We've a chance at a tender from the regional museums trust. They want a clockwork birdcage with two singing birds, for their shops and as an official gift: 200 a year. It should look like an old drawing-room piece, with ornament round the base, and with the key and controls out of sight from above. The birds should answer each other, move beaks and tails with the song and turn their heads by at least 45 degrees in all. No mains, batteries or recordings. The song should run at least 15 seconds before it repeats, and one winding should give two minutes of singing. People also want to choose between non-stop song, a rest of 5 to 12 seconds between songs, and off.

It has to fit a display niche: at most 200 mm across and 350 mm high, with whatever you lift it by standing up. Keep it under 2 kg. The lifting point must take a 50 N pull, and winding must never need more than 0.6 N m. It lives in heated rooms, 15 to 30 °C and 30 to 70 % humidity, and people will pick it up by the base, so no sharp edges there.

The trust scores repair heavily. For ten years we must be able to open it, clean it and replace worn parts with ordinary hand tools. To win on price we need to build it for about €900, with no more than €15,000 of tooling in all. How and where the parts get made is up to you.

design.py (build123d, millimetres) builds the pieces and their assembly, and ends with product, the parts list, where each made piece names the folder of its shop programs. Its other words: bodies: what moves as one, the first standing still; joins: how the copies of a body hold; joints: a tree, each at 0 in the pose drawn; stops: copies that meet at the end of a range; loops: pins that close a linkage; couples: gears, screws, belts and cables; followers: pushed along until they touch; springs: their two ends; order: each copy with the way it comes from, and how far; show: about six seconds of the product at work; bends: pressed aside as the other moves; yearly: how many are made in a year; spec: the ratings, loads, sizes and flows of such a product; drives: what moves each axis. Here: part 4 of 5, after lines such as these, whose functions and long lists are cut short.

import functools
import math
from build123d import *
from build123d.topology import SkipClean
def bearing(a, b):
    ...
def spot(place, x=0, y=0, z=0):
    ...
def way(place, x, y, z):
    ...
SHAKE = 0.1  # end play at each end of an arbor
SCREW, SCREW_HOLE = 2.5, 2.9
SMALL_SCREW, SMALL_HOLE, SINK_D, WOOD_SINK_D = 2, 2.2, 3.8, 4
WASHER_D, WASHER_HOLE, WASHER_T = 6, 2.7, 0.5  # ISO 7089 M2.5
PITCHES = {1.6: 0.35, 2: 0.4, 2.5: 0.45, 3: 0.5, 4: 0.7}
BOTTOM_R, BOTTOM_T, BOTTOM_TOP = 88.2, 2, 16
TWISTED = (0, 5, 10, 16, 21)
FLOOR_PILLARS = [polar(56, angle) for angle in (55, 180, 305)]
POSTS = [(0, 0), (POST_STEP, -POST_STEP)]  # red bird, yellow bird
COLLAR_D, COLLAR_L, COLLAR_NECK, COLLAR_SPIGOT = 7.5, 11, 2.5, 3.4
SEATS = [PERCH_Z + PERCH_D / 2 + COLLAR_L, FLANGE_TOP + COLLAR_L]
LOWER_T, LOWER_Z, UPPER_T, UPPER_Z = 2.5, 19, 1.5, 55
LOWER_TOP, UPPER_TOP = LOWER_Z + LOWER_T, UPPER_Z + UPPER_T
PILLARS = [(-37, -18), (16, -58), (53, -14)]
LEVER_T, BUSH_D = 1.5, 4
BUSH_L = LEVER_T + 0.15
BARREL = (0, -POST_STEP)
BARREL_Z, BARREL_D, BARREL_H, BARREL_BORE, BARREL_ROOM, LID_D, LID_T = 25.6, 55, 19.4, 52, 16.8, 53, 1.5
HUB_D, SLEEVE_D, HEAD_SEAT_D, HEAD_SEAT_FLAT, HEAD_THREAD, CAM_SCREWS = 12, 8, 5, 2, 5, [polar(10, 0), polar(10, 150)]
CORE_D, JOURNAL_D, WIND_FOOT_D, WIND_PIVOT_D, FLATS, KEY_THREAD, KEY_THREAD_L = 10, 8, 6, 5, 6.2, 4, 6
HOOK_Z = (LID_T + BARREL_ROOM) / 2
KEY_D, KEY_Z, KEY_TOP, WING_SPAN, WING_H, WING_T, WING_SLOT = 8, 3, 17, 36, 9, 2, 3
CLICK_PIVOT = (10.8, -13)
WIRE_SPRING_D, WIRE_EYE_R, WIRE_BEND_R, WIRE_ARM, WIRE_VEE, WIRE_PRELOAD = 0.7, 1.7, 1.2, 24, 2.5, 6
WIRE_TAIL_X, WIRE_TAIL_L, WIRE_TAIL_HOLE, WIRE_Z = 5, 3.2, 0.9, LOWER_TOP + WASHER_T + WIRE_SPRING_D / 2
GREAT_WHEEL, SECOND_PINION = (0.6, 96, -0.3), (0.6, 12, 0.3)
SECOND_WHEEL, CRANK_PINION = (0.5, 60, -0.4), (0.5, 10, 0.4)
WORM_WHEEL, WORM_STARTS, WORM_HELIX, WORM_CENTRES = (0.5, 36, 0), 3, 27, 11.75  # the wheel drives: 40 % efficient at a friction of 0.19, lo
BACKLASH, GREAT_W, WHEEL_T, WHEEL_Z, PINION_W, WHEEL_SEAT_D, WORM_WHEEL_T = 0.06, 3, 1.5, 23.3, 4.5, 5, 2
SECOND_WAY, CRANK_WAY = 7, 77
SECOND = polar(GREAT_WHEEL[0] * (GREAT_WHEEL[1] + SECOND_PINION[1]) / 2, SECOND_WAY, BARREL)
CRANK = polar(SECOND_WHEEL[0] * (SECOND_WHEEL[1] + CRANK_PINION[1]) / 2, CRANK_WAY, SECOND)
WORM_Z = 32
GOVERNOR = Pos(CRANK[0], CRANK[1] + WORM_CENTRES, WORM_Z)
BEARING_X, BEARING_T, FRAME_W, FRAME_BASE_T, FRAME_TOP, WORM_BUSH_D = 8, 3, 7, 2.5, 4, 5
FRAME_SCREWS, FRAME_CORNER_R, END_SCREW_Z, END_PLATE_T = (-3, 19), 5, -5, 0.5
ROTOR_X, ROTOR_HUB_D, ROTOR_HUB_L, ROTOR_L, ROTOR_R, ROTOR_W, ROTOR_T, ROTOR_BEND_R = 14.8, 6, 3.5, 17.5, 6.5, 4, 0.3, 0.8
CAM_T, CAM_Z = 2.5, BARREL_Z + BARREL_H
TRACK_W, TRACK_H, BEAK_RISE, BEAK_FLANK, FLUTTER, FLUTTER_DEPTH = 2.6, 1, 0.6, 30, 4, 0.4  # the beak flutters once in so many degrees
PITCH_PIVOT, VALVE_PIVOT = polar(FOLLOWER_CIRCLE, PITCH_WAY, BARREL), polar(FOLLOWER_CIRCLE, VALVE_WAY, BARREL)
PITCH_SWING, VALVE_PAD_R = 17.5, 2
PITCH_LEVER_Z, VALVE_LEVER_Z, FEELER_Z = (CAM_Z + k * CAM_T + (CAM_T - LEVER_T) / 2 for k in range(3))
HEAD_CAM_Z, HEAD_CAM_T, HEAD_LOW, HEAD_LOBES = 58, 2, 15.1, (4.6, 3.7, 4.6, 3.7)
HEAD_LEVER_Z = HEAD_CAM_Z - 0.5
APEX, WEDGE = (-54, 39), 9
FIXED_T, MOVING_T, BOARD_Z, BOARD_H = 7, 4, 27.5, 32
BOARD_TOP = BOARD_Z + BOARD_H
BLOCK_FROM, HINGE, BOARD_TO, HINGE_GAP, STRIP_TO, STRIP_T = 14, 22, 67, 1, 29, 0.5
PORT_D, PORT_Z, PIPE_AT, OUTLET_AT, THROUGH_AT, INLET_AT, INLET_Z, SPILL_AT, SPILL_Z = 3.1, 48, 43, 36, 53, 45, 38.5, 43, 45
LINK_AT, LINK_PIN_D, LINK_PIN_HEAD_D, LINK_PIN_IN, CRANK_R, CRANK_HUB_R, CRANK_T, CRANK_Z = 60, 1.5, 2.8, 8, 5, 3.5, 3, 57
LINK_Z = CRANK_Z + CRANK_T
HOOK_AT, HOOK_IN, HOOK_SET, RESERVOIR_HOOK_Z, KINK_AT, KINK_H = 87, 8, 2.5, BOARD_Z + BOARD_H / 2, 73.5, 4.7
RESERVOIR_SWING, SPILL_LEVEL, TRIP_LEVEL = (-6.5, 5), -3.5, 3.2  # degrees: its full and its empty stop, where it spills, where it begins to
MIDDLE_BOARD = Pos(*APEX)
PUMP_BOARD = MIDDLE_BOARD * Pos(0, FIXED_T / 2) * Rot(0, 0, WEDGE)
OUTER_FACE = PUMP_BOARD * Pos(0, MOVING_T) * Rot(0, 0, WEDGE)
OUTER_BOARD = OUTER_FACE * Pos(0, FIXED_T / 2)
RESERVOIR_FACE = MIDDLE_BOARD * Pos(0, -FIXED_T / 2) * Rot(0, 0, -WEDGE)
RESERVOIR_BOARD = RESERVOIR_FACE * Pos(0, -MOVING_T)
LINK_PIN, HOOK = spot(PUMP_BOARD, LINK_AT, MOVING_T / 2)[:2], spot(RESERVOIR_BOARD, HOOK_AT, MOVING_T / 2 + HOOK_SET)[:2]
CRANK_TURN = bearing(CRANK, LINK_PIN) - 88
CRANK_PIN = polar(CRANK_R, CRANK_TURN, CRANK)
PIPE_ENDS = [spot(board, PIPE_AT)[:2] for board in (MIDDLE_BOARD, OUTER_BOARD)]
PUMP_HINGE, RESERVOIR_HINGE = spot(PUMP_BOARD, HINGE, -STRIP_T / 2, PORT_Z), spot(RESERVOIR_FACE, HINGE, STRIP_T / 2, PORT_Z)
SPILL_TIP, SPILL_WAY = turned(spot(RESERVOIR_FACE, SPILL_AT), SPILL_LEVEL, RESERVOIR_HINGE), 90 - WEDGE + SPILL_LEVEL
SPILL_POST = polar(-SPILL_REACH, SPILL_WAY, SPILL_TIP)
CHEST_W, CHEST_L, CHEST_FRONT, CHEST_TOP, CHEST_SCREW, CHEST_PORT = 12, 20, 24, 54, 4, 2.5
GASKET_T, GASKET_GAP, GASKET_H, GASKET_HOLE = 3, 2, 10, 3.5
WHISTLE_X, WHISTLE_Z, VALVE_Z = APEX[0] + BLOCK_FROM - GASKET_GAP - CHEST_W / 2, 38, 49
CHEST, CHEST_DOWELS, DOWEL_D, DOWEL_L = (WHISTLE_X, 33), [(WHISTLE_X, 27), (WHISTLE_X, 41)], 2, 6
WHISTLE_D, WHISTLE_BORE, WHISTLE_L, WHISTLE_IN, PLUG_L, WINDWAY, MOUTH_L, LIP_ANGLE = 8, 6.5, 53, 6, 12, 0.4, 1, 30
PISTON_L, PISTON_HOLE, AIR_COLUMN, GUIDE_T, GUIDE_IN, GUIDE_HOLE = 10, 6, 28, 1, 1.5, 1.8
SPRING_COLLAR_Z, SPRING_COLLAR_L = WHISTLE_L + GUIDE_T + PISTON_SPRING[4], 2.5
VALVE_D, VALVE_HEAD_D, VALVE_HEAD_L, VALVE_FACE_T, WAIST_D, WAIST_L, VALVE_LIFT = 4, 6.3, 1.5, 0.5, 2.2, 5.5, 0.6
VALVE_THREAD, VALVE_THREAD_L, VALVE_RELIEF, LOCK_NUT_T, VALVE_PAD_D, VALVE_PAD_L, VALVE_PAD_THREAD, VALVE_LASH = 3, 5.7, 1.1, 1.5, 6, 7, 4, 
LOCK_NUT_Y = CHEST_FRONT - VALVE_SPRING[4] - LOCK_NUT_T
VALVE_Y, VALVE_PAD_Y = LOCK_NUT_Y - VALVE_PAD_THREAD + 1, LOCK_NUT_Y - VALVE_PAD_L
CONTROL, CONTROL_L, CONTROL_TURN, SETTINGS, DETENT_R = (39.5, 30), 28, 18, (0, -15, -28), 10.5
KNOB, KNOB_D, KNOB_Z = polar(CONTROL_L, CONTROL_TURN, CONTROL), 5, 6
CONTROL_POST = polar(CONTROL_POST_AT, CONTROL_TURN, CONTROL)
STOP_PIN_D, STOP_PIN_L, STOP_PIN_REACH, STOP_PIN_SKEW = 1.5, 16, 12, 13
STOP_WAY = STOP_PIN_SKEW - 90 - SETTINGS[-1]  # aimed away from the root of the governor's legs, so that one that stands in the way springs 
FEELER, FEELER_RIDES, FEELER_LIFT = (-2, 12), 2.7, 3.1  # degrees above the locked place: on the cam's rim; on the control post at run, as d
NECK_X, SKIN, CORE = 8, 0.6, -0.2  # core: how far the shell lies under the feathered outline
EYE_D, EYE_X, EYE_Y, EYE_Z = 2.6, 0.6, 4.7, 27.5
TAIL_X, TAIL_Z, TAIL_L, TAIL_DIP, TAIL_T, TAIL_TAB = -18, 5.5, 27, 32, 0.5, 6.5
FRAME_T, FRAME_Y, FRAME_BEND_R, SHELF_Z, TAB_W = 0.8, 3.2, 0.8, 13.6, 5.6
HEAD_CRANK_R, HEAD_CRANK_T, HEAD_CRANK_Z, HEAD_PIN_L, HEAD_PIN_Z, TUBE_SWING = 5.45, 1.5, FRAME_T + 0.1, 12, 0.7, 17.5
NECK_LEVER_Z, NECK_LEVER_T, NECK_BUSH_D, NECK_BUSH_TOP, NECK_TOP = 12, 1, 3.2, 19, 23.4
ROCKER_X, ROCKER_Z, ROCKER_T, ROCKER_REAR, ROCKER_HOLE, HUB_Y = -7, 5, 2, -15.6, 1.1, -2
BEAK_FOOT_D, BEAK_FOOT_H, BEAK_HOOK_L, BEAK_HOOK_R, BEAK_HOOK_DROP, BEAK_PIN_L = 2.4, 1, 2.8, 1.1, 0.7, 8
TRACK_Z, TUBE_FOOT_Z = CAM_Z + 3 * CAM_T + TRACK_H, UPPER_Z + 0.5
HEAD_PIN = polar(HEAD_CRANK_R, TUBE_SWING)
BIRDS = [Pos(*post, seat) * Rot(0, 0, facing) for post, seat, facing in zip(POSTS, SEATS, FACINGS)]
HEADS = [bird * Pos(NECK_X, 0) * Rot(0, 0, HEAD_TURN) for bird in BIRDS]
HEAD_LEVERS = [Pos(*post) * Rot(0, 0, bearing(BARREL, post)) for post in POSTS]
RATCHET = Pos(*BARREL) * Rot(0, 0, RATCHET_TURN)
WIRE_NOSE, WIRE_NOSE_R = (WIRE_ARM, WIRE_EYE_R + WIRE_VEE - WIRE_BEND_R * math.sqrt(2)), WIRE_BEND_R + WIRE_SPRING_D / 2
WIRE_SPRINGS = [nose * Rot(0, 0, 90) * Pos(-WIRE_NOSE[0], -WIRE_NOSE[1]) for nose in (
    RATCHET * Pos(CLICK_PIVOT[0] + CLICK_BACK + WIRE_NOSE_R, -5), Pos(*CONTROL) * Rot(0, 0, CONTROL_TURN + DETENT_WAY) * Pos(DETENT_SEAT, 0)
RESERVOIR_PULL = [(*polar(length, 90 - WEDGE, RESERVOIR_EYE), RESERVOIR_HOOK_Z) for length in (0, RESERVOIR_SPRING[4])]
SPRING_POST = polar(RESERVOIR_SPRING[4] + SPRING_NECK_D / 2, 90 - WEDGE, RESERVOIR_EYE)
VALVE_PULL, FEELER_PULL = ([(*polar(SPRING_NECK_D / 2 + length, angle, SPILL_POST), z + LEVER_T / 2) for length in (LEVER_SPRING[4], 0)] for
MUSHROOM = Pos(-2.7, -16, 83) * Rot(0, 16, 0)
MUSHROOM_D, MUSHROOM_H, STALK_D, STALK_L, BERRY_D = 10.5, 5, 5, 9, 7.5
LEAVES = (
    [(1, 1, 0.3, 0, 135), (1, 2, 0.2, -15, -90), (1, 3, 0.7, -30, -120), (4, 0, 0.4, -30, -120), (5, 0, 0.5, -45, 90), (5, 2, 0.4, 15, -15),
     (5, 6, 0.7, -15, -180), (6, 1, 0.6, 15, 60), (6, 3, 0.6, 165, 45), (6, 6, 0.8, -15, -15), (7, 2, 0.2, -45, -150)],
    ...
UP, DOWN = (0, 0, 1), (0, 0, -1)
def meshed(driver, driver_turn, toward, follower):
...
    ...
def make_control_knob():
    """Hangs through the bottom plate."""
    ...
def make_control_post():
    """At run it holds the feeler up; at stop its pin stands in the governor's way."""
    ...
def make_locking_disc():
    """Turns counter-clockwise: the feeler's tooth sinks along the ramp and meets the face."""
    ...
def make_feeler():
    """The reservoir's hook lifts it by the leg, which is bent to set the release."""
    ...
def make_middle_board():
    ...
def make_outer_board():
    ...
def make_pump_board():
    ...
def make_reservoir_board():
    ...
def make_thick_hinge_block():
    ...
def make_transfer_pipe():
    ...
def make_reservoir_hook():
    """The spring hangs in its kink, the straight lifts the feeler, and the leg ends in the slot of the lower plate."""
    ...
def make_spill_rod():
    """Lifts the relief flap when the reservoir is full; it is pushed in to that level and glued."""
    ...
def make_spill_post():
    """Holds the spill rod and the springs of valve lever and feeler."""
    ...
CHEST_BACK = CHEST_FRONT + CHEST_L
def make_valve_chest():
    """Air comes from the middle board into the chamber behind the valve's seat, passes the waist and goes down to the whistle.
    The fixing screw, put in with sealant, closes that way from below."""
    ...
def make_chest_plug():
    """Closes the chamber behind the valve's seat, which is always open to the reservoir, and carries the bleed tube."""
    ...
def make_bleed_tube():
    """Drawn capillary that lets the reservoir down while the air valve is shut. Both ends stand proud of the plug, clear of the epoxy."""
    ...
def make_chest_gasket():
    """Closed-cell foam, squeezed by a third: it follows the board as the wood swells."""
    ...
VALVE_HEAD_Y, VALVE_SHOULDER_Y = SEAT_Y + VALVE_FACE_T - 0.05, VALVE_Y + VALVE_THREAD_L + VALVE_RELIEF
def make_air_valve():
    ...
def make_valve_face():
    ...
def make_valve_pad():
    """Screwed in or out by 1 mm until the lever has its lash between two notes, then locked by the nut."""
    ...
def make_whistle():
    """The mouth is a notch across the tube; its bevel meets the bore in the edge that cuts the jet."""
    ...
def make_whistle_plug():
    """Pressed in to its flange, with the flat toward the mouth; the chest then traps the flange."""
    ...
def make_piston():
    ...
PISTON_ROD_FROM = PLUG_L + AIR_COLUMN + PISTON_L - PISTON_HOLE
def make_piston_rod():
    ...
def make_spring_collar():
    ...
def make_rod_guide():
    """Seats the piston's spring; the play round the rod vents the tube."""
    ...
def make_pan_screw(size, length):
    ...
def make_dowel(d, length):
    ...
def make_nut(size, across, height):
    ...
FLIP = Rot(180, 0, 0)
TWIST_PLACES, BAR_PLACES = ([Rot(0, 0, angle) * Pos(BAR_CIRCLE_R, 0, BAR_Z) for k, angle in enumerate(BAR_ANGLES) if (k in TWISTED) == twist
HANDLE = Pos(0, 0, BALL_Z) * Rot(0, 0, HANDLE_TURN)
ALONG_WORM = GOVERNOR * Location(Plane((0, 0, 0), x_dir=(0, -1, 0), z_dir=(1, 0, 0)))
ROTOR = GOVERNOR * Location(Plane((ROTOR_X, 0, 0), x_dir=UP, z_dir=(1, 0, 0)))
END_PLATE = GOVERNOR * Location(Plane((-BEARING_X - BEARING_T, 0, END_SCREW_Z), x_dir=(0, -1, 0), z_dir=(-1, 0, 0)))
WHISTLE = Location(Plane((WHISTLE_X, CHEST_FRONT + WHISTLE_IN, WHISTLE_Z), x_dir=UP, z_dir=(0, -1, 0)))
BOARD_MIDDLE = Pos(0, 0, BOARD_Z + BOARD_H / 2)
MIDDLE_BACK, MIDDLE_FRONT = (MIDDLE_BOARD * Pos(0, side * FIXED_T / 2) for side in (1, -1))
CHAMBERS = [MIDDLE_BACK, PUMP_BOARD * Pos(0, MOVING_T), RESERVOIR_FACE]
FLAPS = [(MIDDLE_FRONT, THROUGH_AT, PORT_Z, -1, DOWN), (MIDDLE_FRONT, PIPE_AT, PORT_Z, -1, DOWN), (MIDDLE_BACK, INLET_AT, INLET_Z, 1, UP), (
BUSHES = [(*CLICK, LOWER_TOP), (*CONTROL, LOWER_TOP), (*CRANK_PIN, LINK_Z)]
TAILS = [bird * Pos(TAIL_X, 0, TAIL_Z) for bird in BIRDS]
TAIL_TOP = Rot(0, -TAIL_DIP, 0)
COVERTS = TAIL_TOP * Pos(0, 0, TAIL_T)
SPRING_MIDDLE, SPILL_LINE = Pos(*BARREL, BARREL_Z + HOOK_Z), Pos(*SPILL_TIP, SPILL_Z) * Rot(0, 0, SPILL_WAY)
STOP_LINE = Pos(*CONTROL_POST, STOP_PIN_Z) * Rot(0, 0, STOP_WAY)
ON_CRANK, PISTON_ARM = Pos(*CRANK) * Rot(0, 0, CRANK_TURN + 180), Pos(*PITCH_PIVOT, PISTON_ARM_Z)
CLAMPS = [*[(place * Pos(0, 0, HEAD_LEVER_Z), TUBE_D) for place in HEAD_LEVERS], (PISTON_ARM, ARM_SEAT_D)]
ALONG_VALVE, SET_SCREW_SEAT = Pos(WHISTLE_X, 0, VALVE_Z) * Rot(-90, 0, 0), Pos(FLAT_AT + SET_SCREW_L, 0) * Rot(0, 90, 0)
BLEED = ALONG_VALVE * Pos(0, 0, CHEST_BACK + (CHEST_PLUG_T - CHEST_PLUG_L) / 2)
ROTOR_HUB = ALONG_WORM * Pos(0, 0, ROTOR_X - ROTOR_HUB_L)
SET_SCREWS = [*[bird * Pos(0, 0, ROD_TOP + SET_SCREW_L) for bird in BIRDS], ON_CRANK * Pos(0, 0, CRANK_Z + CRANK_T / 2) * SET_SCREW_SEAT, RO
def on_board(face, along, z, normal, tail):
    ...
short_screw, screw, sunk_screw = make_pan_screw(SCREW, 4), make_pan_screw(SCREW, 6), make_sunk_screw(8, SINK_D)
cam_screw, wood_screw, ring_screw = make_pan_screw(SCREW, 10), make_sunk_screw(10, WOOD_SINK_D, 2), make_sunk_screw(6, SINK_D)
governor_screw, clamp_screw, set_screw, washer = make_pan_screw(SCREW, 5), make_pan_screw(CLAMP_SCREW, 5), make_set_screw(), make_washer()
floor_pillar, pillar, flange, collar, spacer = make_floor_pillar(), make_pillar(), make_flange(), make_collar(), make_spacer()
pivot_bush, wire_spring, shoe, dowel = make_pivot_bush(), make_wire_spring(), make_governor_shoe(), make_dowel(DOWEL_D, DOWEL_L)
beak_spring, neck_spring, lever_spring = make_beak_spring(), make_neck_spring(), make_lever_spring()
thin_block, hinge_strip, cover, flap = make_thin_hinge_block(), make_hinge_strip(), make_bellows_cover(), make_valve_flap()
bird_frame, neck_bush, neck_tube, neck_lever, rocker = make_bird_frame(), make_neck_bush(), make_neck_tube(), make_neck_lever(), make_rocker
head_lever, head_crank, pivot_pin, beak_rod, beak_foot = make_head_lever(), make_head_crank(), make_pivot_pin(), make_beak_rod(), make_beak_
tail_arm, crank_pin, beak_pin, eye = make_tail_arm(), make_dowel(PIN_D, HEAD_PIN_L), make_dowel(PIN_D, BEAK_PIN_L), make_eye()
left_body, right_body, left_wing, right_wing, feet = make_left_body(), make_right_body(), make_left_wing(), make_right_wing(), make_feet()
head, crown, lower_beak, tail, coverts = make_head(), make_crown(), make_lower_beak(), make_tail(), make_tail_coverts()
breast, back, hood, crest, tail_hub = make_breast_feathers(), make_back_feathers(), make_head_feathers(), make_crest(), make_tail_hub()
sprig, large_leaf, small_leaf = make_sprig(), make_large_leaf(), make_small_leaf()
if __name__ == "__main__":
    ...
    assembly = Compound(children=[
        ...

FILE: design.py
        *[leaf_place(*leaf) * large_leaf for leaf in LEAVES[0]],  # Large leaf
        *[leaf_place(*leaf) * small_leaf for leaf in LEAVES[1]],  # Small leaf
        MUSHROOM * make_mushroom_stalk(),  # Mushroom stalk-1
        MUSHROOM * Pos(0, 0, STALK_L - 2) * make_mushroom_cap(),  # Mushroom cap-1
        BERRY * make_berry(),  # Berry-1

        Pos(0, 0, LOWER_Z) * make_lower_plate(),  # Lower plate-1
        Pos(0, 0, UPPER_Z) * make_upper_plate(),  # Upper plate-1
        *[Pos(*p, LOWER_TOP) * pillar for p in PILLARS],  # Pillar
        *[Pos(*p, BOTTOM_TOP) * spacer for p in PILLARS + FLOOR_PILLARS],  # Spacer
        *[Pos(*p, UPPER_TOP) * screw for p in PILLARS],  # Plate screw
        Pos(*BARREL, BARREL_Z) * make_barrel(),  # Barrel-1
        Pos(*BARREL, BARREL_Z) * make_barrel_lid(),  # Barrel lid-1
        SPRING_MIDDLE * make_mainspring(),  # Mainspring-1
        SPRING_MIDDLE * Pos(0, -BARREL_BORE / 2) * Rot(-90, 0, 0) * make_barrel_hook(),  # Barrel hook-1
        SPRING_MIDDLE * Pos(0, -CORE_D / 2) * Rot(90, 0, 0) * make_arbor_hook(),  # Arbor hook-1
        RATCHET * make_winding_arbor(),  # Winding arbor-1
        RATCHET * Pos(0, 0, LOWER_TOP + SHAKE / 2) * make_ratchet(),  # Ratchet-1
        Pos(*BARREL, KEY_Z) * make_key_hub(),  # Key hub-1
        Pos(*BARREL, KEY_Z) * Rot(90, 0, 0) * Pos(0, 0, -WING_T / 2) * make_key_wings(),  # Key wings-1
        RATCHET * Pos(*CLICK_PIVOT, LOWER_TOP + SHAKE / 2) * make_click(),  # Click-1
        *[Pos(*p) * pivot_bush for p in BUSHES],  # Pivot bush
        *[Pos(*p) * Pos(0, 0, BUSH_L) * short_screw for p in BUSHES],  # Pivot screw
        *[Pos(*p, LOWER_TOP) * washer for p in WIRE_SCREWS],  # Spring washer
        *[Pos(0, 0, WIRE_Z) * place * wire_spring for place in WIRE_SPRINGS],  # Wire spring
        *[Pos(*p, WIRE_Z + WIRE_SPRING_D / 2) * short_screw for p in WIRE_SCREWS],  # Spring screw

        Pos(*SECOND) * make_second_arbor(),  # Second arbor-1
        Pos(*SECOND, WHEEL_Z) * Rot(0, 0, meshed(GREAT_WHEEL, 0, SECOND_WAY, SECOND_PINION)) * make_second_pinion(),  # Second pinion-1
        Pos(*SECOND, WHEEL_Z) * Rot(0, 0, CRANK_WAY) * make_second_wheel(),  # Second wheel-1
        ON_CRANK * make_crank_arbor(),  # Crank arbor-1
        Pos(*CRANK, FEELER_Z) * make_locking_disc(),  # Locking disc-1
        Pos(*CRANK, LOWER_TOP + SHAKE) * Rot(0, 0, meshed(SECOND_WHEEL, CRANK_WAY, CRANK_WAY, CRANK_PINION)) * make_crank_pinion(),  # Crank pinion-1
        Pos(*CRANK, WORM_Z - WORM_WHEEL_T / 2) * Rot(0, 0, 90 - WORM_WHEEL_TWIST / 2) * make_worm_wheel(),  # Worm wheel-1
        GOVERNOR * make_governor_frame(),  # Governor frame-1
        *[Pos(*p, LOWER_Z) * FLIP * governor_screw for p in GOVERNOR_SCREWS],  # Governor screw
        ALONG_WORM * make_worm(),  # Worm-1
        ALONG_WORM * Pos(0, 0, BEARING_X) * make_worm_bush(),  # Worm bush-1
        END_PLATE * make_end_plate(),  # End plate-1
        END_PLATE * Pos(0, 0, END_PLATE_T) * make_pan_screw(SCREW, 3),  # End plate screw-1
        ROTOR_HUB * make_rotor_hub(),  # Rotor hub-1
        *[place * set_screw for place in SET_SCREWS],  # Set screw
        ROTOR * make_governor_spring(),  # Governor spring-1
        *[ROTOR * Pos(side * ROTOR_R, 0, SHOE_X) * Rot(0, side * 90, 0) * shoe for side in (1, -1)],  # Governor shoe

        Pos(*BARREL, CAM_Z) * make_pitch_cam(),  # Pitch cam-1
        Pos(*BARREL, CAM_Z + CAM_T) * make_valve_cam(),  # Valve cam-1
        Pos(*BARREL, CAM_Z + 2 * CAM_T) * make_beak_cam(),  # Beak cam-1
        *[Pos(*BARREL, CAM_Z + 3 * CAM_T) * Pos(*p) * cam_screw for p in CAM_SCREWS],  # Cam screw
        Pos(*BARREL, HEAD_CAM_Z) * make_head_cam(),  # Head cam-1
        Pos(*BARREL, HEAD_CAM_Z + HEAD_CAM_T) * washer,  # Cam washer-1
        Pos(*BARREL, HEAD_CAM_Z + HEAD_CAM_T + WASHER_T) * governor_screw,  # Head cam screw-1
        Pos(*PITCH_PIVOT) * make_pitch_arbor(),  # Pitch arbor-1
        Pos(*PITCH_PIVOT, PITCH_LEVER_Z) * make_pitch_lever(),  # Pitch lever-1
        PISTON_ARM * make_piston_arm(),  # Piston arm-1
        Pos(*VALVE_PIVOT) * make_valve_arbor(),  # Valve arbor-1
        Pos(*VALVE_PIVOT, VALVE_LEVER_Z) * make_valve_lever(),  # Valve lever-1
        Pos(*SPRING_POST, LOWER_TOP) * make_spring_post(),  # Spring post-1
        between(*RESERVOIR_PULL) * make_reservoir_spring(),  # Reservoir spring-1

        Pos(*CRANK, CRANK_Z) * Rot(0, 0, CRANK_TURN) * make_crank(),  # Crank-1
        Pos(*CRANK_PIN, LINK_Z + SHAKE / 2) * Rot(0, 0, bearing(CRANK_PIN, LINK_PIN)) * make_pump_link(),  # Pump link-1
        Pos(*LINK_PIN, BOARD_TOP - LINK_PIN_IN) * make_link_pin(),  # Link pin-1
        MIDDLE_BOARD * Pos(0, 0, LOWER_TOP) * make_middle_board(),  # Middle board-1
        OUTER_BOARD * Pos(0, 0, LOWER_TOP) * make_outer_board(),  # Outer board-1
        *[Pos(*p, LOWER_Z) * FLIP * wood_screw for p in BOARD_SCREWS],  # Board screw
        PUMP_BOARD * Pos(0, 0, BOARD_Z) * make_pump_board(),  # Pump board-1
        RESERVOIR_BOARD * Pos(0, 0, BOARD_Z) * make_reservoir_board(),  # Reservoir board-1
        *[BOARD_MIDDLE * face * thin_block for face in (MIDDLE_BACK, MIDDLE_FRONT * FLIP)],  # Thin hinge block
        BOARD_MIDDLE * PUMP_BOARD * make_thick_hinge_block(),  # Thick hinge block-1
        *[BOARD_MIDDLE * face * Rot(turn, 0, 0) * hinge_strip for face, turn in ((PUMP_BOARD, 90), (RESERVOIR_FACE, -90))],  # Hinge strip
        *[BOARD_MIDDLE * apex * Rot(0, 0, WEDGE / 2) * Rot(90, 0, 0) * cover for apex in CHAMBERS],  # Bellows cover
        *[on_board(*place) * flap for place in FLAPS],  # Valve flap
        on_board(RESERVOIR_FACE, SPILL_AT, SPILL_Z, 1, DOWN) * flap,  # Relief flap-1
        Pos(*PIPE_ENDS[0], BOARD_TOP) * Rot(0, 0, bearing(*PIPE_ENDS)) * make_transfer_pipe(),  # Transfer pipe-1
        RESERVOIR_BOARD * Pos(0, MOVING_T / 2, RESERVOIR_HOOK_Z) * make_reservoir_hook(),  # Reservoir hook-1
        Pos(*SPILL_POST, LOWER_TOP) * Rot(0, 0, SPILL_WAY) * make_spill_post(),  # Spill post-1
        SPILL_LINE * Rot(0, -90, 0) * make_spill_rod(),  # Spill rod-1
        Pos(*CHEST, LOWER_TOP) * make_valve_chest(),  # Valve chest-1
        Pos(*CHEST, LOWER_Z) * FLIP * make_pan_screw(CHEST_SCREW, 8),  # Chest screw-1
        *[Pos(*p, LOWER_Z) * dowel for p in CHEST_DOWELS],  # Chest dowel
        Pos(APEX[0] + BLOCK_FROM - GASKET_T, APEX[1], VALVE_Z) * Rot(0, 90, 0) * make_chest_gasket(),  # Chest gasket-1
        ALONG_VALVE * Pos(0, 0, CHEST_BACK) * make_chest_plug(),  # Chest plug-1
        BLEED * make_bleed_tube(),  # Bleed tube-1
        ALONG_VALVE * make_air_valve(),  # Air valve-1
        ALONG_VALVE * Pos(0, 0, VALVE_HEAD_Y - VALVE_FACE_T) * make_valve_face(),  # Valve face-1
        ALONG_VALVE * Pos(0, 0, LOCK_NUT_Y + LOCK_NUT_T) * make_valve_spring(),  # Valve spring-1
        ALONG_VALVE * Pos(0, 0, LOCK_NUT_Y) * make_nut(VALVE_THREAD, 5.5, LOCK_NUT_T),  # Lock nut-1
        ALONG_VALVE * Pos(0, 0, VALVE_PAD_Y) * make_valve_pad(),  # Valve pad-1
        WHISTLE * make_whistle(),  # Whistle-1
        WHISTLE * make_whistle_plug(),  # Whistle plug-1
        WHISTLE * Pos(0, 0, PLUG_L + AIR_COLUMN) * make_piston(),  # Piston-1
        WHISTLE * Pos(0, 0, PISTON_ROD_FROM) * make_piston_rod(),  # Piston rod-1
        WHISTLE * Pos(0, 0, SPRING_COLLAR_Z) * make_spring_collar(),  # Spring collar-1
        WHISTLE * Pos(0, 0, WHISTLE_L) * make_rod_guide(),  # Rod guide-1
        WHISTLE * Pos(0, 0, WHISTLE_L + GUIDE_T) * make_piston_spring(),  # Piston spring-1
        Pos(*CONTROL, LOWER_TOP) * Rot(0, 0, CONTROL_TURN) * make_control_lever(),  # Control lever-1
        Pos(*KNOB, LOWER_TOP) * make_control_knob(),  # Control knob-1
        Pos(*CONTROL_POST, LOWER_TOP) * Rot(0, 0, STOP_WAY) * make_control_post(),  # Control post-1
        STOP_LINE * Pos(STOP_PIN_REACH, 0) * Rot(0, -90, 0) * make_dowel(STOP_PIN_D, STOP_PIN_L),  # Stop pin-1
        Pos(*FEELER) * make_feeler_arbor(),  # Feeler arbor-1
        Pos(*FEELER, FEELER_Z) * make_feeler(),  # Feeler-1
        *[between(*pull) * lever_spring for pull in (VALVE_PULL, FEELER_PULL)],  # Lever spring

        Pos(*POSTS[0], TUBE_FOOT_Z) * make_long_head_tube(),  # Long head tube-1
        Pos(*POSTS[1], TUBE_FOOT_Z) * make_short_head_tube(),  # Short head tube-1
        Pos(*POSTS[0], TRACK_Z) * make_long_song_rod(),  # Long song rod-1
        Pos(*POSTS[1], TRACK_Z) * make_short_song_rod(),  # Short song rod-1
        *[place * Pos(0, 0, HEAD_LEVER_Z) * head_lever for place in HEAD_LEVERS],  # Head lever
        *[place * Pos(*clamp_screw_seat(bore)) * Rot(90, 0, 0) * clamp_screw for place, bore in CLAMPS],  # Clamp screw
        *[bird * bird_frame for bird in BIRDS],  # Bird frame
        *[bird * Rot(0, 0, TUBE_SWING) * Pos(0, 0, HEAD_CRANK_Z) * head_crank for bird in BIRDS],  # Head crank
        *[bird * Pos(*HEAD_PIN, HEAD_PIN_Z) * crank_pin for bird in BIRDS],  # Crank pin

        *[bird * Pos(NECK_X, 0, SHELF_Z) * neck_bush for bird in BIRDS],  # Neck bush
        *[bird * Pos(ROCKER_X, 0, ROCKER_Z - ROCKER_T / 2) * rocker for bird in BIRDS],  # Rocker
        *[bird * Pos(x, FRAME_Y + FRAME_T, z) * Rot(90, 0, 0) * pivot_pin for bird in BIRDS for x, z in ((ROCKER_X, ROCKER_Z), (TAIL_X, TAIL_Z))],  # Pivot pin
        *[place * Pos(0, ROCKER_T / 2) * Rot(90, 0, 0) * tail_arm for place in TAILS],  # Tail arm
        *[place * Pos(0, HUB_Y) * Rot(-90, 0, 0) * tail_hub for place in TAILS],  # Tail hub
        *[place * TAIL_TOP * tail for place in TAILS],  # Tail
        *[place * Pos(0, 0, NECK_LEVER_Z) * neck_tube for place in HEADS],  # Neck tube
        *[place * Pos(0, 0, NECK_LEVER_Z) * neck_lever for place in HEADS],  # Neck lever
        *[bird * Pos(NECK_X, 0) * neck_spring for bird in BIRDS],  # Neck spring
        *[place * Pos(0, 0, BEAK_ROD_Z) * beak_rod for place in HEADS],  # Beak rod
        *[place * Pos(0, 0, BEAK_ROD_Z) * beak_foot for place in HEADS],  # Beak foot
        *[place * Pos(0, 0, BEAK_ROD_Z + BEAK_FOOT_H) * beak_spring for place in HEADS],  # Beak spring
        *[place * BEAK * lower_beak for place in HEADS],  # Lower beak
        *[place * BEAK * Pos(0, BEAK_PIN_L / 2) * Rot(90, 0, 0) * beak_pin for place in HEADS],  # Beak pin
        *[place * Pos(EYE_X, side * EYE_Y, EYE_Z) * eye for place in HEADS for side in (1, -1)],  # Eye
        *[place * crown for place in HEADS],  # Crown
        *[place * crest for place in HEADS],  # Crest
        *[bird * left_wing for bird in BIRDS],  # Left wing
        *[bird * right_wing for bird in BIRDS],  # Right wing
        *[bird * Pos(0, 0, -COLLAR_NECK) * feet for bird in BIRDS],  # Feet
        BIRDS[0] * left_body,  # Red left body-1
        BIRDS[0] * right_body,  # Red right body-1
        HEADS[0] * head,  # Red head-1
        BIRDS[0] * breast,  # Red breast feathers-1
        BIRDS[0] * back,  # Red back feathers-1
        HEADS[0] * hood,  # Red head feathers-1
        TAILS[0] * COVERTS * coverts,  # Red coverts-1
        BIRDS[1] * left_body,  # Yellow left body-1
        BIRDS[1] * right_body,  # Yellow right body-1
        HEADS[1] * head,  # Yellow head-1
        BIRDS[1] * breast,  # Yellow breast feathers-1
        BIRDS[1] * back,  # Yellow back feathers-1
        HEADS[1] * hood,  # Yellow head feathers-1
        TAILS[1] * COVERTS * coverts,  # Yellow coverts-1
    ])


def each(name, count, first=1):
    return [f"{name}-{k}" for k in range(first, first + count)]


def one(*names):
    return [f"{name}-1" for name in names]


def made(material, finish, *names, **more):
    return {name: {"folder": name.lower().replace(" ", "_"), "material": material, "finish": finish, **more} for name in names}


def bought(standard, *names, **more):
    return {name: {"bought": standard, **more} for name in names}


def feathers(colour, *names, grams=0.05):
    return bought("dyed feathers, trimmed", *names, finish=f"{colour} fabric", material="feather", grams=grams, flexible=True)


def joined(how, host, *copies):
    return [[copy, host, how] for copy in copies]


def hinge(name, at, axis=UP, on="frame", **more):
    return {"name": name, "type": "hinge", "on": on, "moves": name, "at": list(at), "axis": list(axis), **more}


def slide(name, at, axis, travel, on="frame"):
    return {"name": name, "type": "slide", "on": on, "moves": name, "at": list(at), "axis": list(axis), "range": travel}


def follows(joint, copy, cam, toward, *others):
    return {"joint": joint, "between": [copy, cam, *others], "toward": toward}


def sprung(copy, body, start, other, end):
    return {"copy": copy, "from": [body, list(start)], "to": [other, list(end)]}


def put(copies, side=None, travel=20, **more):
    copies = [copies] if isinstance(copies, str) else copies
    return {"put": copies, **({"from": list(side), "travel": travel} if side else {}), **more}


def group(name, *steps):
    return {"group": name, "steps": list(steps)}


def thread(male, d, start, end):
    return {"male": male, "d": d, "pitch": PITCHES[d], "from": list(start), "to": list(end)}


SHEET_BRASS, BAR_BRASS, STEEL, ALUMINIUM, SPRING_STEEL = "brass C260", "brass C360", "steel C45", "aluminium 5052-H32", "spring steel"
GILT, RED, YELLOW, DARK, LEAF_GREEN = "brass", "#a5141c", "#d49a1c", "#1c1712", "#5d7424 fabric"
STEM_NAMES = [*one("Upper vine", "Lower vine", "Mushroom wire", "Hanging vine", "Sprig", "Climbing vine", "Tall vine", "Short vine"), "Sprig-2"]
STEM_HOSTS = ["Perch post-1", "Perch post-1", "Perch post-1", "Crossbar-1", "Crossbar-1", "Perch post-1", "Collar-2", "Collar-2", "Crossbar-1"]
LEAF_STEMS = [(f"{name}-{k}", STEM_NAMES[leaf[0]]) for name, leaves in zip(("Large leaf", "Small leaf"), LEAVES) for k, leaf in enumerate(leaves, 1)]
PLAIN_BARS, STRANDS = each("Plain bar", len(BAR_PLACES)), each("First strand", len(TWISTED)) + each("Second strand", len(TWISTED))
COLOURS, LENGTHS = ("Red", "Yellow"), ("Long", "Short")


def bird_entries(k):
    """Bodies, joins, joints, followers and springs of one bird, and the steps that build it and dress it.
    Whatever is soldered is soldered on the bench, away from its bearing, and washed before it goes in."""
    def own(*names):
        return [f"{name}-{k + 1}" for name in names]

    bird, face, colour = BIRDS[k], HEADS[k], COLOURS[k]
    neck, turner, lifter, seesaw, pusher, beak, wag = (f"{colour.lower()} {name}" for name in ("head", "head tube", "song rod", "rocker", "beak rod", "beak", "tail"))
    tube, rod, left, right, skull_, cover_ = one(f"{LENGTHS[k]} head tube", f"{LENGTHS[k]} song rod", *[f"{colour} {name}" for name in ("left body", "right body", "head", "coverts")])
    frame_, collar_, lever_, crank_, pin_, bush_, finger_, stem_ = own("Bird frame", "Collar", "Head lever", "Head crank", "Crank pin", "Neck bush", "Neck lever", "Neck tube")
    rocker_, arm_, tail_, wire_, foot_, spring_, bill_, hinge_pin, crown_ = own("Rocker", "Tail arm", "Tail", "Beak rod", "Beak foot", "Beak spring", "Lower beak", "Beak pin", "Crown")
    eyes, pins, wings = each("Eye", 2, 2 * k + 1), each("Pivot pin", 2, 2 * k + 1), own("Left wing", "Right wing")
    breast_, back_, hood_ = one(*[f"{colour} {name} feathers" for name in ("breast", "back", "head")])
    screw_, hub_, crest_ = own("Set screw", "Tail hub", "Crest")
    leftward, rightward, ahead, cheek, other_cheek = way(bird, 0, 1, 0), way(bird, 0, -1, 0), way(face, 1, 0, 0), way(face, 0, 1, 0), way(face, 0, -1, 0)
    return {
        "bodies": {turner: [tube, lever_, crank_, pin_, *own("Clamp screw")], neck: [stem_, finger_, skull_, crown_, hinge_pin, spring_, hood_, crest_, *eyes], lifter: [rod],
                   seesaw: [rocker_, screw_], pusher: [wire_, foot_], beak: [bill_], wag: [arm_, hub_, tail_, cover_]},
        "joins": [*joined("solder", frame_, collar_, bush_), *joined("glue", frame_, *pins), *joined("solder", crank_, tube, pin_), [finger_, stem_, "solder"], [arm_, hub_, "solder"],
                  [foot_, wire_, "glue"], *joined("glue", skull_, stem_, crown_, hinge_pin, hood_, *eyes), [crest_, crown_, "glue"], *joined("glue", collar_, left, right, *own("Feet")), [left, right, "glue"],
                  *joined("glue", left, wings[0], breast_, back_), *joined("glue", right, wings[1], breast_, back_), *joined("glue", tail_, arm_, cover_), [lever_, tube, "clamp"]],
        "joints": [hinge(turner, (*POSTS[k], SEATS[k]), range=[-2 * TUBE_SWING, 0]), hinge(neck, spot(face, z=SHELF_Z), range=[0, 62]),
                   slide(lifter, (*POSTS[k], SEATS[k]), UP, [0, BEAK_RISE]), hinge(seesaw, spot(bird, ROCKER_X, 0, ROCKER_Z), rightward, range=[0, 6.5]),
                   slide(pusher, spot(face, z=SHELF_Z), UP, [0, 1.7], neck), hinge(beak, spot(face * BEAK), cheek, neck, range=[0, 30]),
                   hinge(wag, spot(TAILS[k]), leftward, range=[0, 19])],
        "followers": [follows(turner, lever_, "Head cam-1", 1), follows(lifter, rod, "Beak cam-1", -1), follows(seesaw, screw_, rod, -1),
                      follows(pusher, foot_, rocker_, -1), follows(wag, arm_, rocker_, -1), follows(neck, finger_, pin_, -1), follows(beak, bill_, wire_, 1)],
        "springs": [sprung(*own("Neck spring"), "frame", spot(bird * Pos(NECK_X, 0), *NECK_LEGS[0]), neck, spot(bird * Pos(NECK_X, 0), *NECK_LEGS[1])),
                    sprung(spring_, pusher, spot(face, z=BEAK_ROD_Z + BEAK_FOOT_H), neck, spot(face, z=NECK_LEVER_Z))],
        "frame": [put(collar_, UP, 6), put(frame_, UP, 5), put(bush_, DOWN, 6)],
        "order": [group(turner, put(tube), put(crank_, UP, 5), put(pin_, UP, 5)), put(f"@{turner}", UP, 100, turn={"at": [*POSTS[k], SEATS[k]], "axis": list(UP), "angle": -100}), put(rod, UP, 100),
                  group(neck, put(stem_), put(finger_, DOWN, 3)), put(f"@{neck}", DOWN, 11, turn={"at": list(spot(face)), "axis": list(UP), "angle": 100}), put(own("Neck spring"), UP, 12),
                  put(wire_, UP, 25), put(spring_, DOWN, 6), put(foot_, DOWN, 2),
                  put(rocker_, rightward, 12), put(pins[0], rightward, 12), put(screw_, UP, 5),
                  group(wag, put(arm_), put(hub_, rightward, 5)), put(f"@{wag}", rightward, 15), put(pins[1], rightward, 12), put(tail_, way(TAILS[k] * TAIL_TOP, 0, 0, 1), 3),
                  put(left, leftward, 15), put(right, path=[list(way(bird, 0, -12, 0)), list(way(bird, 60, 0, 0))]), put(own("Feet"), way(bird, 1, 0, 0), 15),
                  put(skull_, UP, 10), put(bill_, ahead, 15), put(hinge_pin, other_cheek, 12), put(crown_, UP, 10)],
        "dress": [put(cover_, UP, 10), put(wings[0], leftward, 6), put(wings[1], rightward, 6), put(breast_, way(bird, 1, 0, -0.35), 10), put(back_, way(bird, -1, 0, 0.45), 10),
                  put(hood_, UP, 15), put(crest_, UP, 12), put(eyes[0], cheek, 5), put(eyes[1], other_cheek, 5)],
    }


RED_BIRD, YELLOW_BIRD = bird_entries(0), bird_entries(1)
BOTH = {key: RED_BIRD[key] + YELLOW_BIRD[key] for key in ("joins", "joints", "followers", "springs")}
SLOTTED_SCREW = {"finish": "blackened steel", "material": "steel", "grams": 0.2}
X, Y = (1, 0, 0), (0, 1, 0)
CLICK_SPRING = Pos(0, 0, WIRE_Z) * WIRE_SPRINGS[0]

product = {
    "name": "Singing bird cage automaton",
    "yearly": 200,
    "pieces": {
        **made(SHEET_BRASS, GILT, "Base shell", "Plain bar", "Hoop", "Cap"),
        **made(SHEET_BRASS, GILT, "First strand", "Second strand", flexible=True),
        **made(SHEET_BRASS, GILT, "Carrying ring", set=True),
        **made(BAR_BRASS, GILT, "Foot", "Cage ring", "Cap washer", "Finial", "Flange", "Perch post", "Low post", "Crossbar", "Collar"),
        **made(ALUMINIUM, "aluminium", "Bottom plate", "Floor plate"),
        **made("plywood", "birch", "Floor pad"),
        **made("felt", "#34482c felt", "Floor cloth"),
        **made("copper", "#5a4a22 paint", "Upper vine", "Lower vine", "Mushroom wire", "Hanging vine", "Sprig", "Climbing vine", "Tall vine", "Short vine", flexible=True),
        **made("fabric", LEAF_GREEN, "Large leaf", "Small leaf"),
        **made("resin", "#d8c8a8 paint", "Mushroom stalk"),
        **made("resin", "#b8443c paint", "Mushroom cap", "Berry"),
        **made(SHEET_BRASS, "brass", "Lower plate", "Upper plate", "Key wings", "Second wheel", "Worm wheel", "Pitch cam", "Valve cam", "Head cam", "Crank", "Pump link", "Control lever",
               "Locking disc", "Transfer pipe", "Long head tube", "Short head tube", "Neck tube", "Bird frame", "Head crank", "Neck lever", "Rocker", "Tail arm", "Tail hub"),
        **made(BAR_BRASS, "brass", "Floor pillar", "Pillar", "Barrel", "Barrel lid", "Pivot bush", "Governor frame", "Worm bush", "Rotor hub", "Beak cam",
               "Rod guide", "Spring collar", "Spring post", "Spill post", "Valve chest", "Chest plug", "Whistle", "Whistle plug", "Piston", "Control knob", "Control post",
               "Neck bush", "Beak foot", "Spacer"),
        **made(BAR_BRASS, "brass", "Air valve", threads=[thread(True, VALVE_THREAD, (0, 0, VALVE_Y), (0, 0, VALVE_Y + VALVE_THREAD_L))]),
        **made(BAR_BRASS, "brass", "Valve pad", threads=[thread(False, VALVE_THREAD, (0, 0, VALVE_PAD_L), (0, 0, VALVE_PAD_L - VALVE_PAD_THREAD))]),
        **made("alloy steel 42CrMo4", "steel", "Winding arbor", threads=[thread(True, KEY_THREAD, (0, 0, KEY_TOP - KEY_THREAD_L), (0, 0, KEY_TOP - 1.3))]),
        **made(BAR_BRASS, "brass", "Key hub", threads=[thread(False, KEY_THREAD, (0, 0, KEY_TOP - KEY_Z), (0, 0, KEY_TOP - KEY_Z - KEY_THREAD_L - 1.1))]),
        **made(STEEL, "steel", "Barrel hook", "Arbor hook", "Ratchet", "Click", "Second arbor", "Crank arbor", "Pitch arbor", "Valve arbor", "Feeler arbor", "Second pinion", "Crank pinion", "Worm",
               "Pitch lever", "Piston arm", "Valve lever", "Head lever", "Feeler", "Governor shoe", "Link pin", "Reservoir hook", "Spill rod", "Piston rod", "Long song rod", "Short song rod", "Pivot pin", "Beak rod"),
        **made(SPRING_STEEL, "steel", "End plate", "Reservoir spring", "Lever spring", "Valve spring", "Piston spring", "Beak spring"),
        **made(SPRING_STEEL, "steel", "Wire spring", "Neck spring", flexible=True),
        **made("phosphor bronze", "bronze", "Governor spring", flexible=True),
        **made("maple", "maple", "Middle board", "Outer board", "Pump board", "Reservoir board", "Thin hinge block", "Thick hinge block"),
        **made("leather", "#d9ccb0 leather", "Hinge strip", "Valve flap", "Valve face", "Bellows cover"),
        **made("leather", "#d9ccb0 leather", "Relief flap", folder="valve_flap"),
        **made("foam", "black rubber", "Chest gasket"),
        **made("resin", f"{DARK} paint", "Crown", "Lower beak"),
        **made("resin", "#c9a43a paint", "Feet"),
        **{f"{colour} {name}": {"folder": name.replace(" ", "_"), "material": "resin", "finish": f"{dye} paint"} for colour, dye in zip(COLOURS, (RED, YELLOW)) for name in ("left body", "right body", "head")},
        **made(SHEET_BRASS, "brass", "Bleed tube"),
        **feathers(DARK, "Left wing", "Right wing", "Crest", "Tail"),
        **feathers(RED, "Red breast feathers", "Red back feathers", "Red head feathers", "Red coverts"),
        **feathers(YELLOW, "Yellow breast feathers", "Yellow back feathers", "Yellow head feathers", "Yellow coverts"),
        **bought("ISO7045 M2.5x3", "End plate screw"),
        **bought("ISO7045 M2.5x4", "Pivot screw", "Spring screw"),  # these, the cam screws and the set screws go in with thread lock
        **bought("ISO7045 M2.5x5", "Governor screw", "Head cam screw"),
        **bought("ISO7045 M2.5x6", "Bottom screw", "Floor screw", "Plate screw"),
        **bought("ISO7045 M2.5x10", "Cam screw"),
        **bought("ISO7045 M4x8", "Chest screw"),
        **bought("slotted countersunk screw ISO 2009 M2x6", "Ring screw", **SLOTTED_SCREW, threads=[thread(True, SMALL_SCREW, (0, 0, -0.9), (0, 0, -6))]),
        **bought("slotted countersunk screw ISO 2009 M2x8", "Foot screw", "Flange screw", **SLOTTED_SCREW, threads=[thread(True, SMALL_SCREW, (0, 0, -0.9), (0, 0, -8))]),
        **bought("WOOD 2x10", "Board screw"),
        **bought("ISO4032 M4", "Finial nut"),
        **bought("ISO7045 M1.6x5", "Clamp screw"),
        **bought("ISO4026 M1.6x3", "Set screw"),
        **bought("ISO4035 M3", "Lock nut"),
        **bought("ISO7089 M2.5", "Spring washer", "Cam washer"),
        **bought("ISO2338 2x6", "Chest dowel"),
        **bought("ISO2338 1.5x16", "Stop pin"),
        **bought("ISO2338 1x12", "Crank pin"),
        **bought("ISO2338 1x8", "Beak pin"),
        **bought("glass bead eye 2.6", "Eye", finish="black plastic", material="glass", grams=0.02),
        **bought("clock mainspring with two eyes, 15 x 0.32 x 2000", "Mainspring", finish="blackened steel", material=SPRING_STEEL, grams=75, flexible=True),
    },
    "bodies": {
        "frame": one("Base shell"),
        "ring": one("Carrying ring"),
        "barrel": [*one("Barrel", "Barrel lid", "Barrel hook", "Pitch cam", "Valve cam", "Beak cam", "Head cam", "Cam washer", "Head cam screw"), *each("Cam screw", 2)],
        "key": one("Winding arbor", "Arbor hook", "Ratchet", "Key hub", "Key wings"),
        "click": one("Click"),
        "second wheel": one("Second arbor", "Second pinion", "Second wheel"),
        "crank": [*one("Crank arbor", "Crank pinion", "Worm wheel", "Locking disc", "Crank"), "Set screw-3", "Pivot bush-3", "Pivot screw-3"],
        "governor": [*one("Worm", "Rotor hub", "Governor spring"), *each("Governor shoe", 2), "Set screw-4"],
        "link": one("Pump link"),
        "pump": one("Pump board", "Link pin"),
        "reservoir": one("Reservoir board", "Reservoir hook", "Relief flap"),
        "pitch lever": [*one("Pitch lever", "Piston arm", "Pitch arbor"), "Clamp screw-3"],
        "piston": one("Piston", "Piston rod", "Spring collar", "Piston spring"),
        "valve lever": one("Valve lever", "Valve arbor"),
        "air valve": one("Air valve", "Valve face", "Lock nut", "Valve pad"),
        "control": one("Control lever", "Control knob", "Control post", "Stop pin"),
        "feeler": one("Feeler", "Feeler arbor"),
        **RED_BIRD["bodies"], **YELLOW_BIRD["bodies"],
    },
    "joins": [
        *[join for host in one("Cage ring", "Hoop", "Cap washer") for join in joined("solder", host, *PLAIN_BARS, *STRANDS)],
        ["Floor pad-1", "Floor plate-1", "glue"], ["Floor cloth-1", "Floor pad-1", "glue"],
        # Each post is soldered up with its flange, collar and bird frame, then washed and lacquered, before it comes near the floor.
        *joined("solder", "Perch post-1", "Flange-1", "Crossbar-1", "Collar-1"), *joined("solder", "Low post-1", "Flange-2", "Collar-2"),
        # Stems are wound on. Soft wire springs back 0.05 and then grips nothing, so each winding gets a drop of glue.
        *[[stem, host, "glue"] for stem, host in zip(STEM_NAMES, STEM_HOSTS)], *[[leaf, stem, "glue"] for leaf, stem in LEAF_STEMS],
        *joined("glue", "Mushroom stalk-1", "Mushroom wire-1", "Mushroom cap-1"), ["Berry-1", "Sprig-1", "glue"],
        *joined("press", "Lower plate-1", *each("Pillar", 3), *each("Chest dowel", 2), "Spring post-1", "Spill post-1"), ["Spill rod-1", "Spill post-1", "glue"],
        *joined("press", "Barrel-1", *one("Barrel lid", "Barrel hook")), ["Arbor hook-1", "Winding arbor-1", "press"], ["Key wings-1", "Key hub-1", "solder"],
        *joined("press", "Second pinion-1", "Second arbor-1", "Second wheel-1"), ["Pitch lever-1", "Pitch arbor-1", "press"], ["Piston arm-1", "Pitch arbor-1", "clamp"],
        ["Valve lever-1", "Valve arbor-1", "press"], ["Feeler-1", "Feeler arbor-1", "press"],
        *joined("press", "Crank arbor-1", *one("Crank pinion", "Worm wheel", "Locking disc")), ["Worm bush-1", "Governor frame-1", "press"],
        *joined("solder", "Governor spring-1", "Rotor hub-1", *each("Governor shoe", 2)), *joined("solder", "Control lever-1", "Control knob-1", "Control post-1"), ["Stop pin-1", "Control post-1", "solder"],
        *joined("glue", "Middle board-1", *each("Thin hinge block", 2), *each("Valve flap", 3), "Bellows cover-1", "Bellows cover-3", "Transfer pipe-1", "Chest gasket-1"),
        *joined("glue", "Outer board-1", "Thick hinge block-1", "Valve flap-4", "Bellows cover-2", "Transfer pipe-1"),
        *joined("glue", "Hinge strip-1", "Thin hinge block-1", "Thick hinge block-1", "Pump board-1"), *joined("glue", "Hinge strip-2", "Thin hinge block-2", "Reservoir board-1"),
        ["Link pin-1", "Pump board-1", "glue"], *joined("glue", "Reservoir board-1", "Reservoir hook-1", "Relief flap-1"),
        ["Whistle plug-1", "Whistle-1", "press"], *joined("glue", "Valve chest-1", "Whistle-1", "Chest plug-1"), ["Valve face-1", "Air valve-1", "glue"],
        ["Bleed tube-1", "Chest plug-1", "glue"],
        *joined("solder", "Piston rod-1", "Piston-1", "Spring collar-1"), ["Rod guide-1", "Whistle-1", "glue"],
        *BOTH["joins"],
    ],
    "joints": [
        hinge("barrel", (*BARREL, BARREL_Z)),
        hinge("key", (*BARREL, LOWER_TOP), holds_by=one("Click", "Ratchet")),
        hinge("click", (*CLICK, LOWER_TOP), range=[-8, 0]),
        hinge("second wheel", (*SECOND, WHEEL_Z)),
        hinge("crank", (*CRANK, WORM_Z)),
        hinge("governor", spot(GOVERNOR), X),
        hinge("pump", PUMP_HINGE, range=[-8.5, 8.5], flexes="Hinge strip-1"),
        hinge("link", (*LINK_PIN, LINK_Z), on="pump"),
        hinge("reservoir", RESERVOIR_HINGE, range=list(RESERVOIR_SWING), flexes="Hinge strip-2", holds_by="load"),
        hinge("pitch lever", (*PITCH_PIVOT, CAM_Z), range=[-PITCH_SWING, 0]),
        slide("piston", spot(WHISTLE, z=PLUG_L + AIR_COLUMN), Y, [0, 10.5]),
        hinge("valve lever", (*VALVE_PIVOT, VALVE_Z), range=[-2, 0]),
        slide("air valve", (*CHEST, VALVE_Z), Y, [0, VALVE_LIFT]),
        hinge("control", (*CONTROL, LOWER_TOP), range=[SETTINGS[-1], SETTINGS[0]], holds_by=["Wire spring-2", "Control lever-1"]),
        hinge("feeler", (*FEELER, FEELER_Z), range=[-FEELER_LIFT, 1]),
        hinge("ring", spot(HANDLE), way(HANDLE, 0, 1, 0), slack=True),
        *BOTH["joints"],
    ],
    # The mainspring is the only motor: 0.5 N m wound up, and 0.027 less for each turn. Bellows and cams need 0.25, so it runs nine turns of 20 seconds.
    "drives": [{"joint": "barrel", "by": one("Mainspring", "Barrel"), "rated": 0.35, "peak": 0.5, "speed": 18}],
    "stops": [{"joint": "control", "at": at, "between": one("Control knob", "Bottom plate")} for at in (SETTINGS[0], SETTINGS[-1])]
    + [{"joint": "reservoir", "at": at, "between": one("Reservoir hook", "Lower plate")} for at in RESERVOIR_SWING]
    + [{"joint": "air valve", "at": 0, "between": one("Valve face", "Valve chest")}],
    "loops": [{"between": ["link", "crank"], "at": [*CRANK_PIN, LINK_Z + LEVER_T / 2], "axis": list(UP)}],
    "couples": [
        {"follows": "second wheel", "drive": "barrel", "ratio": -GREAT_WHEEL[1] / SECOND_PINION[1], "between": one("Second pinion", "Barrel")},
        {"follows": "crank", "drive": "second wheel", "ratio": -SECOND_WHEEL[1] / CRANK_PINION[1], "between": one("Crank pinion", "Second wheel")},
        {"follows": "governor", "drive": "crank", "ratio": WORM_WHEEL[1] / WORM_STARTS, "between": one("Worm", "Worm wheel")},
    ],
    "followers": [
        follows("click", "Click-1", "Ratchet-1", 1), follows("pitch lever", "Pitch lever-1", "Pitch cam-1", 1), follows("piston", "Piston rod-1", "Piston arm-1", -1),
        follows("valve lever", "Valve lever-1", "Valve cam-1", 1), follows("air valve", "Valve pad-1", "Valve lever-1", -1),
        follows("feeler", "Feeler-1", "Control post-1", -1, *one("Beak cam", "Locking disc", "Reservoir hook")),
        *BOTH["followers"],
    ],
    "bends": [["Wire spring-1", "Click-1"], ["Wire spring-2", "Control lever-1"], ["Relief flap-1", "Spill rod-1"],
              *[[cover, copy] for cover in each("Bellows cover", 2) for copy in one("Pump board", "Link pin")], ["Bellows cover-3", "Reservoir board-1"]],
    "springs": [
        sprung("Mainspring-1", "key", (BARREL[0], BARREL[1] - CORE_D / 2, BARREL_Z + HOOK_Z), "barrel", (BARREL[0], BARREL[1] - BARREL_BORE / 2, BARREL_Z + HOOK_Z)),
        sprung("Wire spring-1", "frame", spot(CLICK_SPRING, *WIRE_SPRING[0]), "click", spot(CLICK_SPRING, WIRE_NOSE[0], WIRE_NOSE[1] + WIRE_NOSE_R)),
        sprung("Piston spring-1", "frame", spot(WHISTLE, z=WHISTLE_L + GUIDE_T), "piston", spot(WHISTLE, z=SPRING_COLLAR_Z)),
        sprung("Reservoir spring-1", "reservoir", RESERVOIR_PULL[0], "frame", RESERVOIR_PULL[1]),
        sprung("Valve spring-1", "air valve", (WHISTLE_X, LOCK_NUT_Y + LOCK_NUT_T, VALVE_Z), "frame", (WHISTLE_X, CHEST_FRONT, VALVE_Z)),
        sprung("Lever spring-1", "valve lever", VALVE_PULL[0], "frame", VALVE_PULL[1]),
        sprung("Lever spring-2", "feeler", FEELER_PULL[0], "frame", FEELER_PULL[1]),
        *BOTH["springs"],
    ],
    "order": [
        put("Lower plate-1"),
        put([*each("Pillar", 3), "Spring post-1", "Spill post-1"], UP, 10),
        group("crank arbor", put("Crank arbor-1"), put("Worm wheel-1", DOWN, 16), put("Crank pinion-1", DOWN, 10), put("Locking disc-1", UP, 12)),
        group("second arbor", put("Second arbor-1"), put("Second pinion-1", DOWN, 12), put("Second wheel-1", DOWN, 8)),
        put("@second arbor", UP, 10),
        put("@crank arbor", UP, 10),
        group("rotor", put("Governor spring-1"), put("Rotor hub-1", (-1, 0, 0), 5), put("Governor shoe-1", DOWN, 2), put("Governor shoe-2", UP, 2)),
        group("governor", put("Governor frame-1"), put("Worm-1", X, 50), put("Worm bush-1", X, 30), put("@rotor", X, 25), put("Set screw-4", (0, -1, 0), 5),
              put("End plate-1", (-1, 0, 0), 5), put("End plate screw-1", (-1, 0, 0), 10)),
        put("@governor", path=[[0, 6, 0], [0, 0, 45]]),
        put(each("Governor screw", 2), DOWN, 10),
        put(["Pivot bush-1", "Pivot bush-2", *each("Spring washer", 2)], UP, 5),
        put("Click-1", UP, 5),
        group("control", put("Control lever-1"), put("Control knob-1", UP, 20), put("Control post-1", UP, 5), put("Stop pin-1", way(STOP_LINE, *X), 8)),
        put("@control", UP, 20),
        put(each("Wire spring", 2), UP, 5),
        put(["Pivot screw-1", "Pivot screw-2", *each("Spring screw", 2)], UP, 10),
        group("reservoir lid", put("Reservoir board-1"), put("Relief flap-1", way(RESERVOIR_FACE, *Y), 5), put("Reservoir hook-1", way(RESERVOIR_FACE, *X), 12)),
        group("outer board", put("Outer board-1"), put("Valve flap-4", way(OUTER_FACE, 0, -1, 0), 5)),
        group("bellows", put("Middle board-1"), put(["Valve flap-3", "Thin hinge block-1"], Y, 5), put(["Valve flap-1", "Valve flap-2", "Thin hinge block-2"], (0, -1, 0), 5),
              put(["Hinge strip-1", "Bellows cover-1"], Y, 15), put(["Pump board-1", "Thick hinge block-1"], Y, 15), put("Bellows cover-2", Y, 15), put("@outer board", Y, 15),
              put(["Hinge strip-2", "Bellows cover-3"], (0, -1, 0), 15), put("@reservoir lid", (0, -1, 0), 15), put("Transfer pipe-1", UP, 10), put("Chest gasket-1", (-1, 0, 0), 5)),
        put("@bellows", UP, 50),
        put(each("Board screw", 4), DOWN, 15),
        put("Spill rod-1", way(SPILL_LINE, -1, 0, 0), 18),
        group("whistle", put("Whistle-1"), put("Whistle plug-1", Y, 15)),
        group("piston", put("Piston rod-1"), put("Spring collar-1", Y, 35), put("Piston spring-1", Y, 35), put("Rod guide-1", Y, 15), put("Piston-1", Y, 10)),
        group("air valve", put("Air valve-1"), put("Valve face-1", (0, -1, 0), 32)),
        group("chest plug", put("Chest plug-1"), put("Bleed tube-1", (0, -1, 0), 5)),
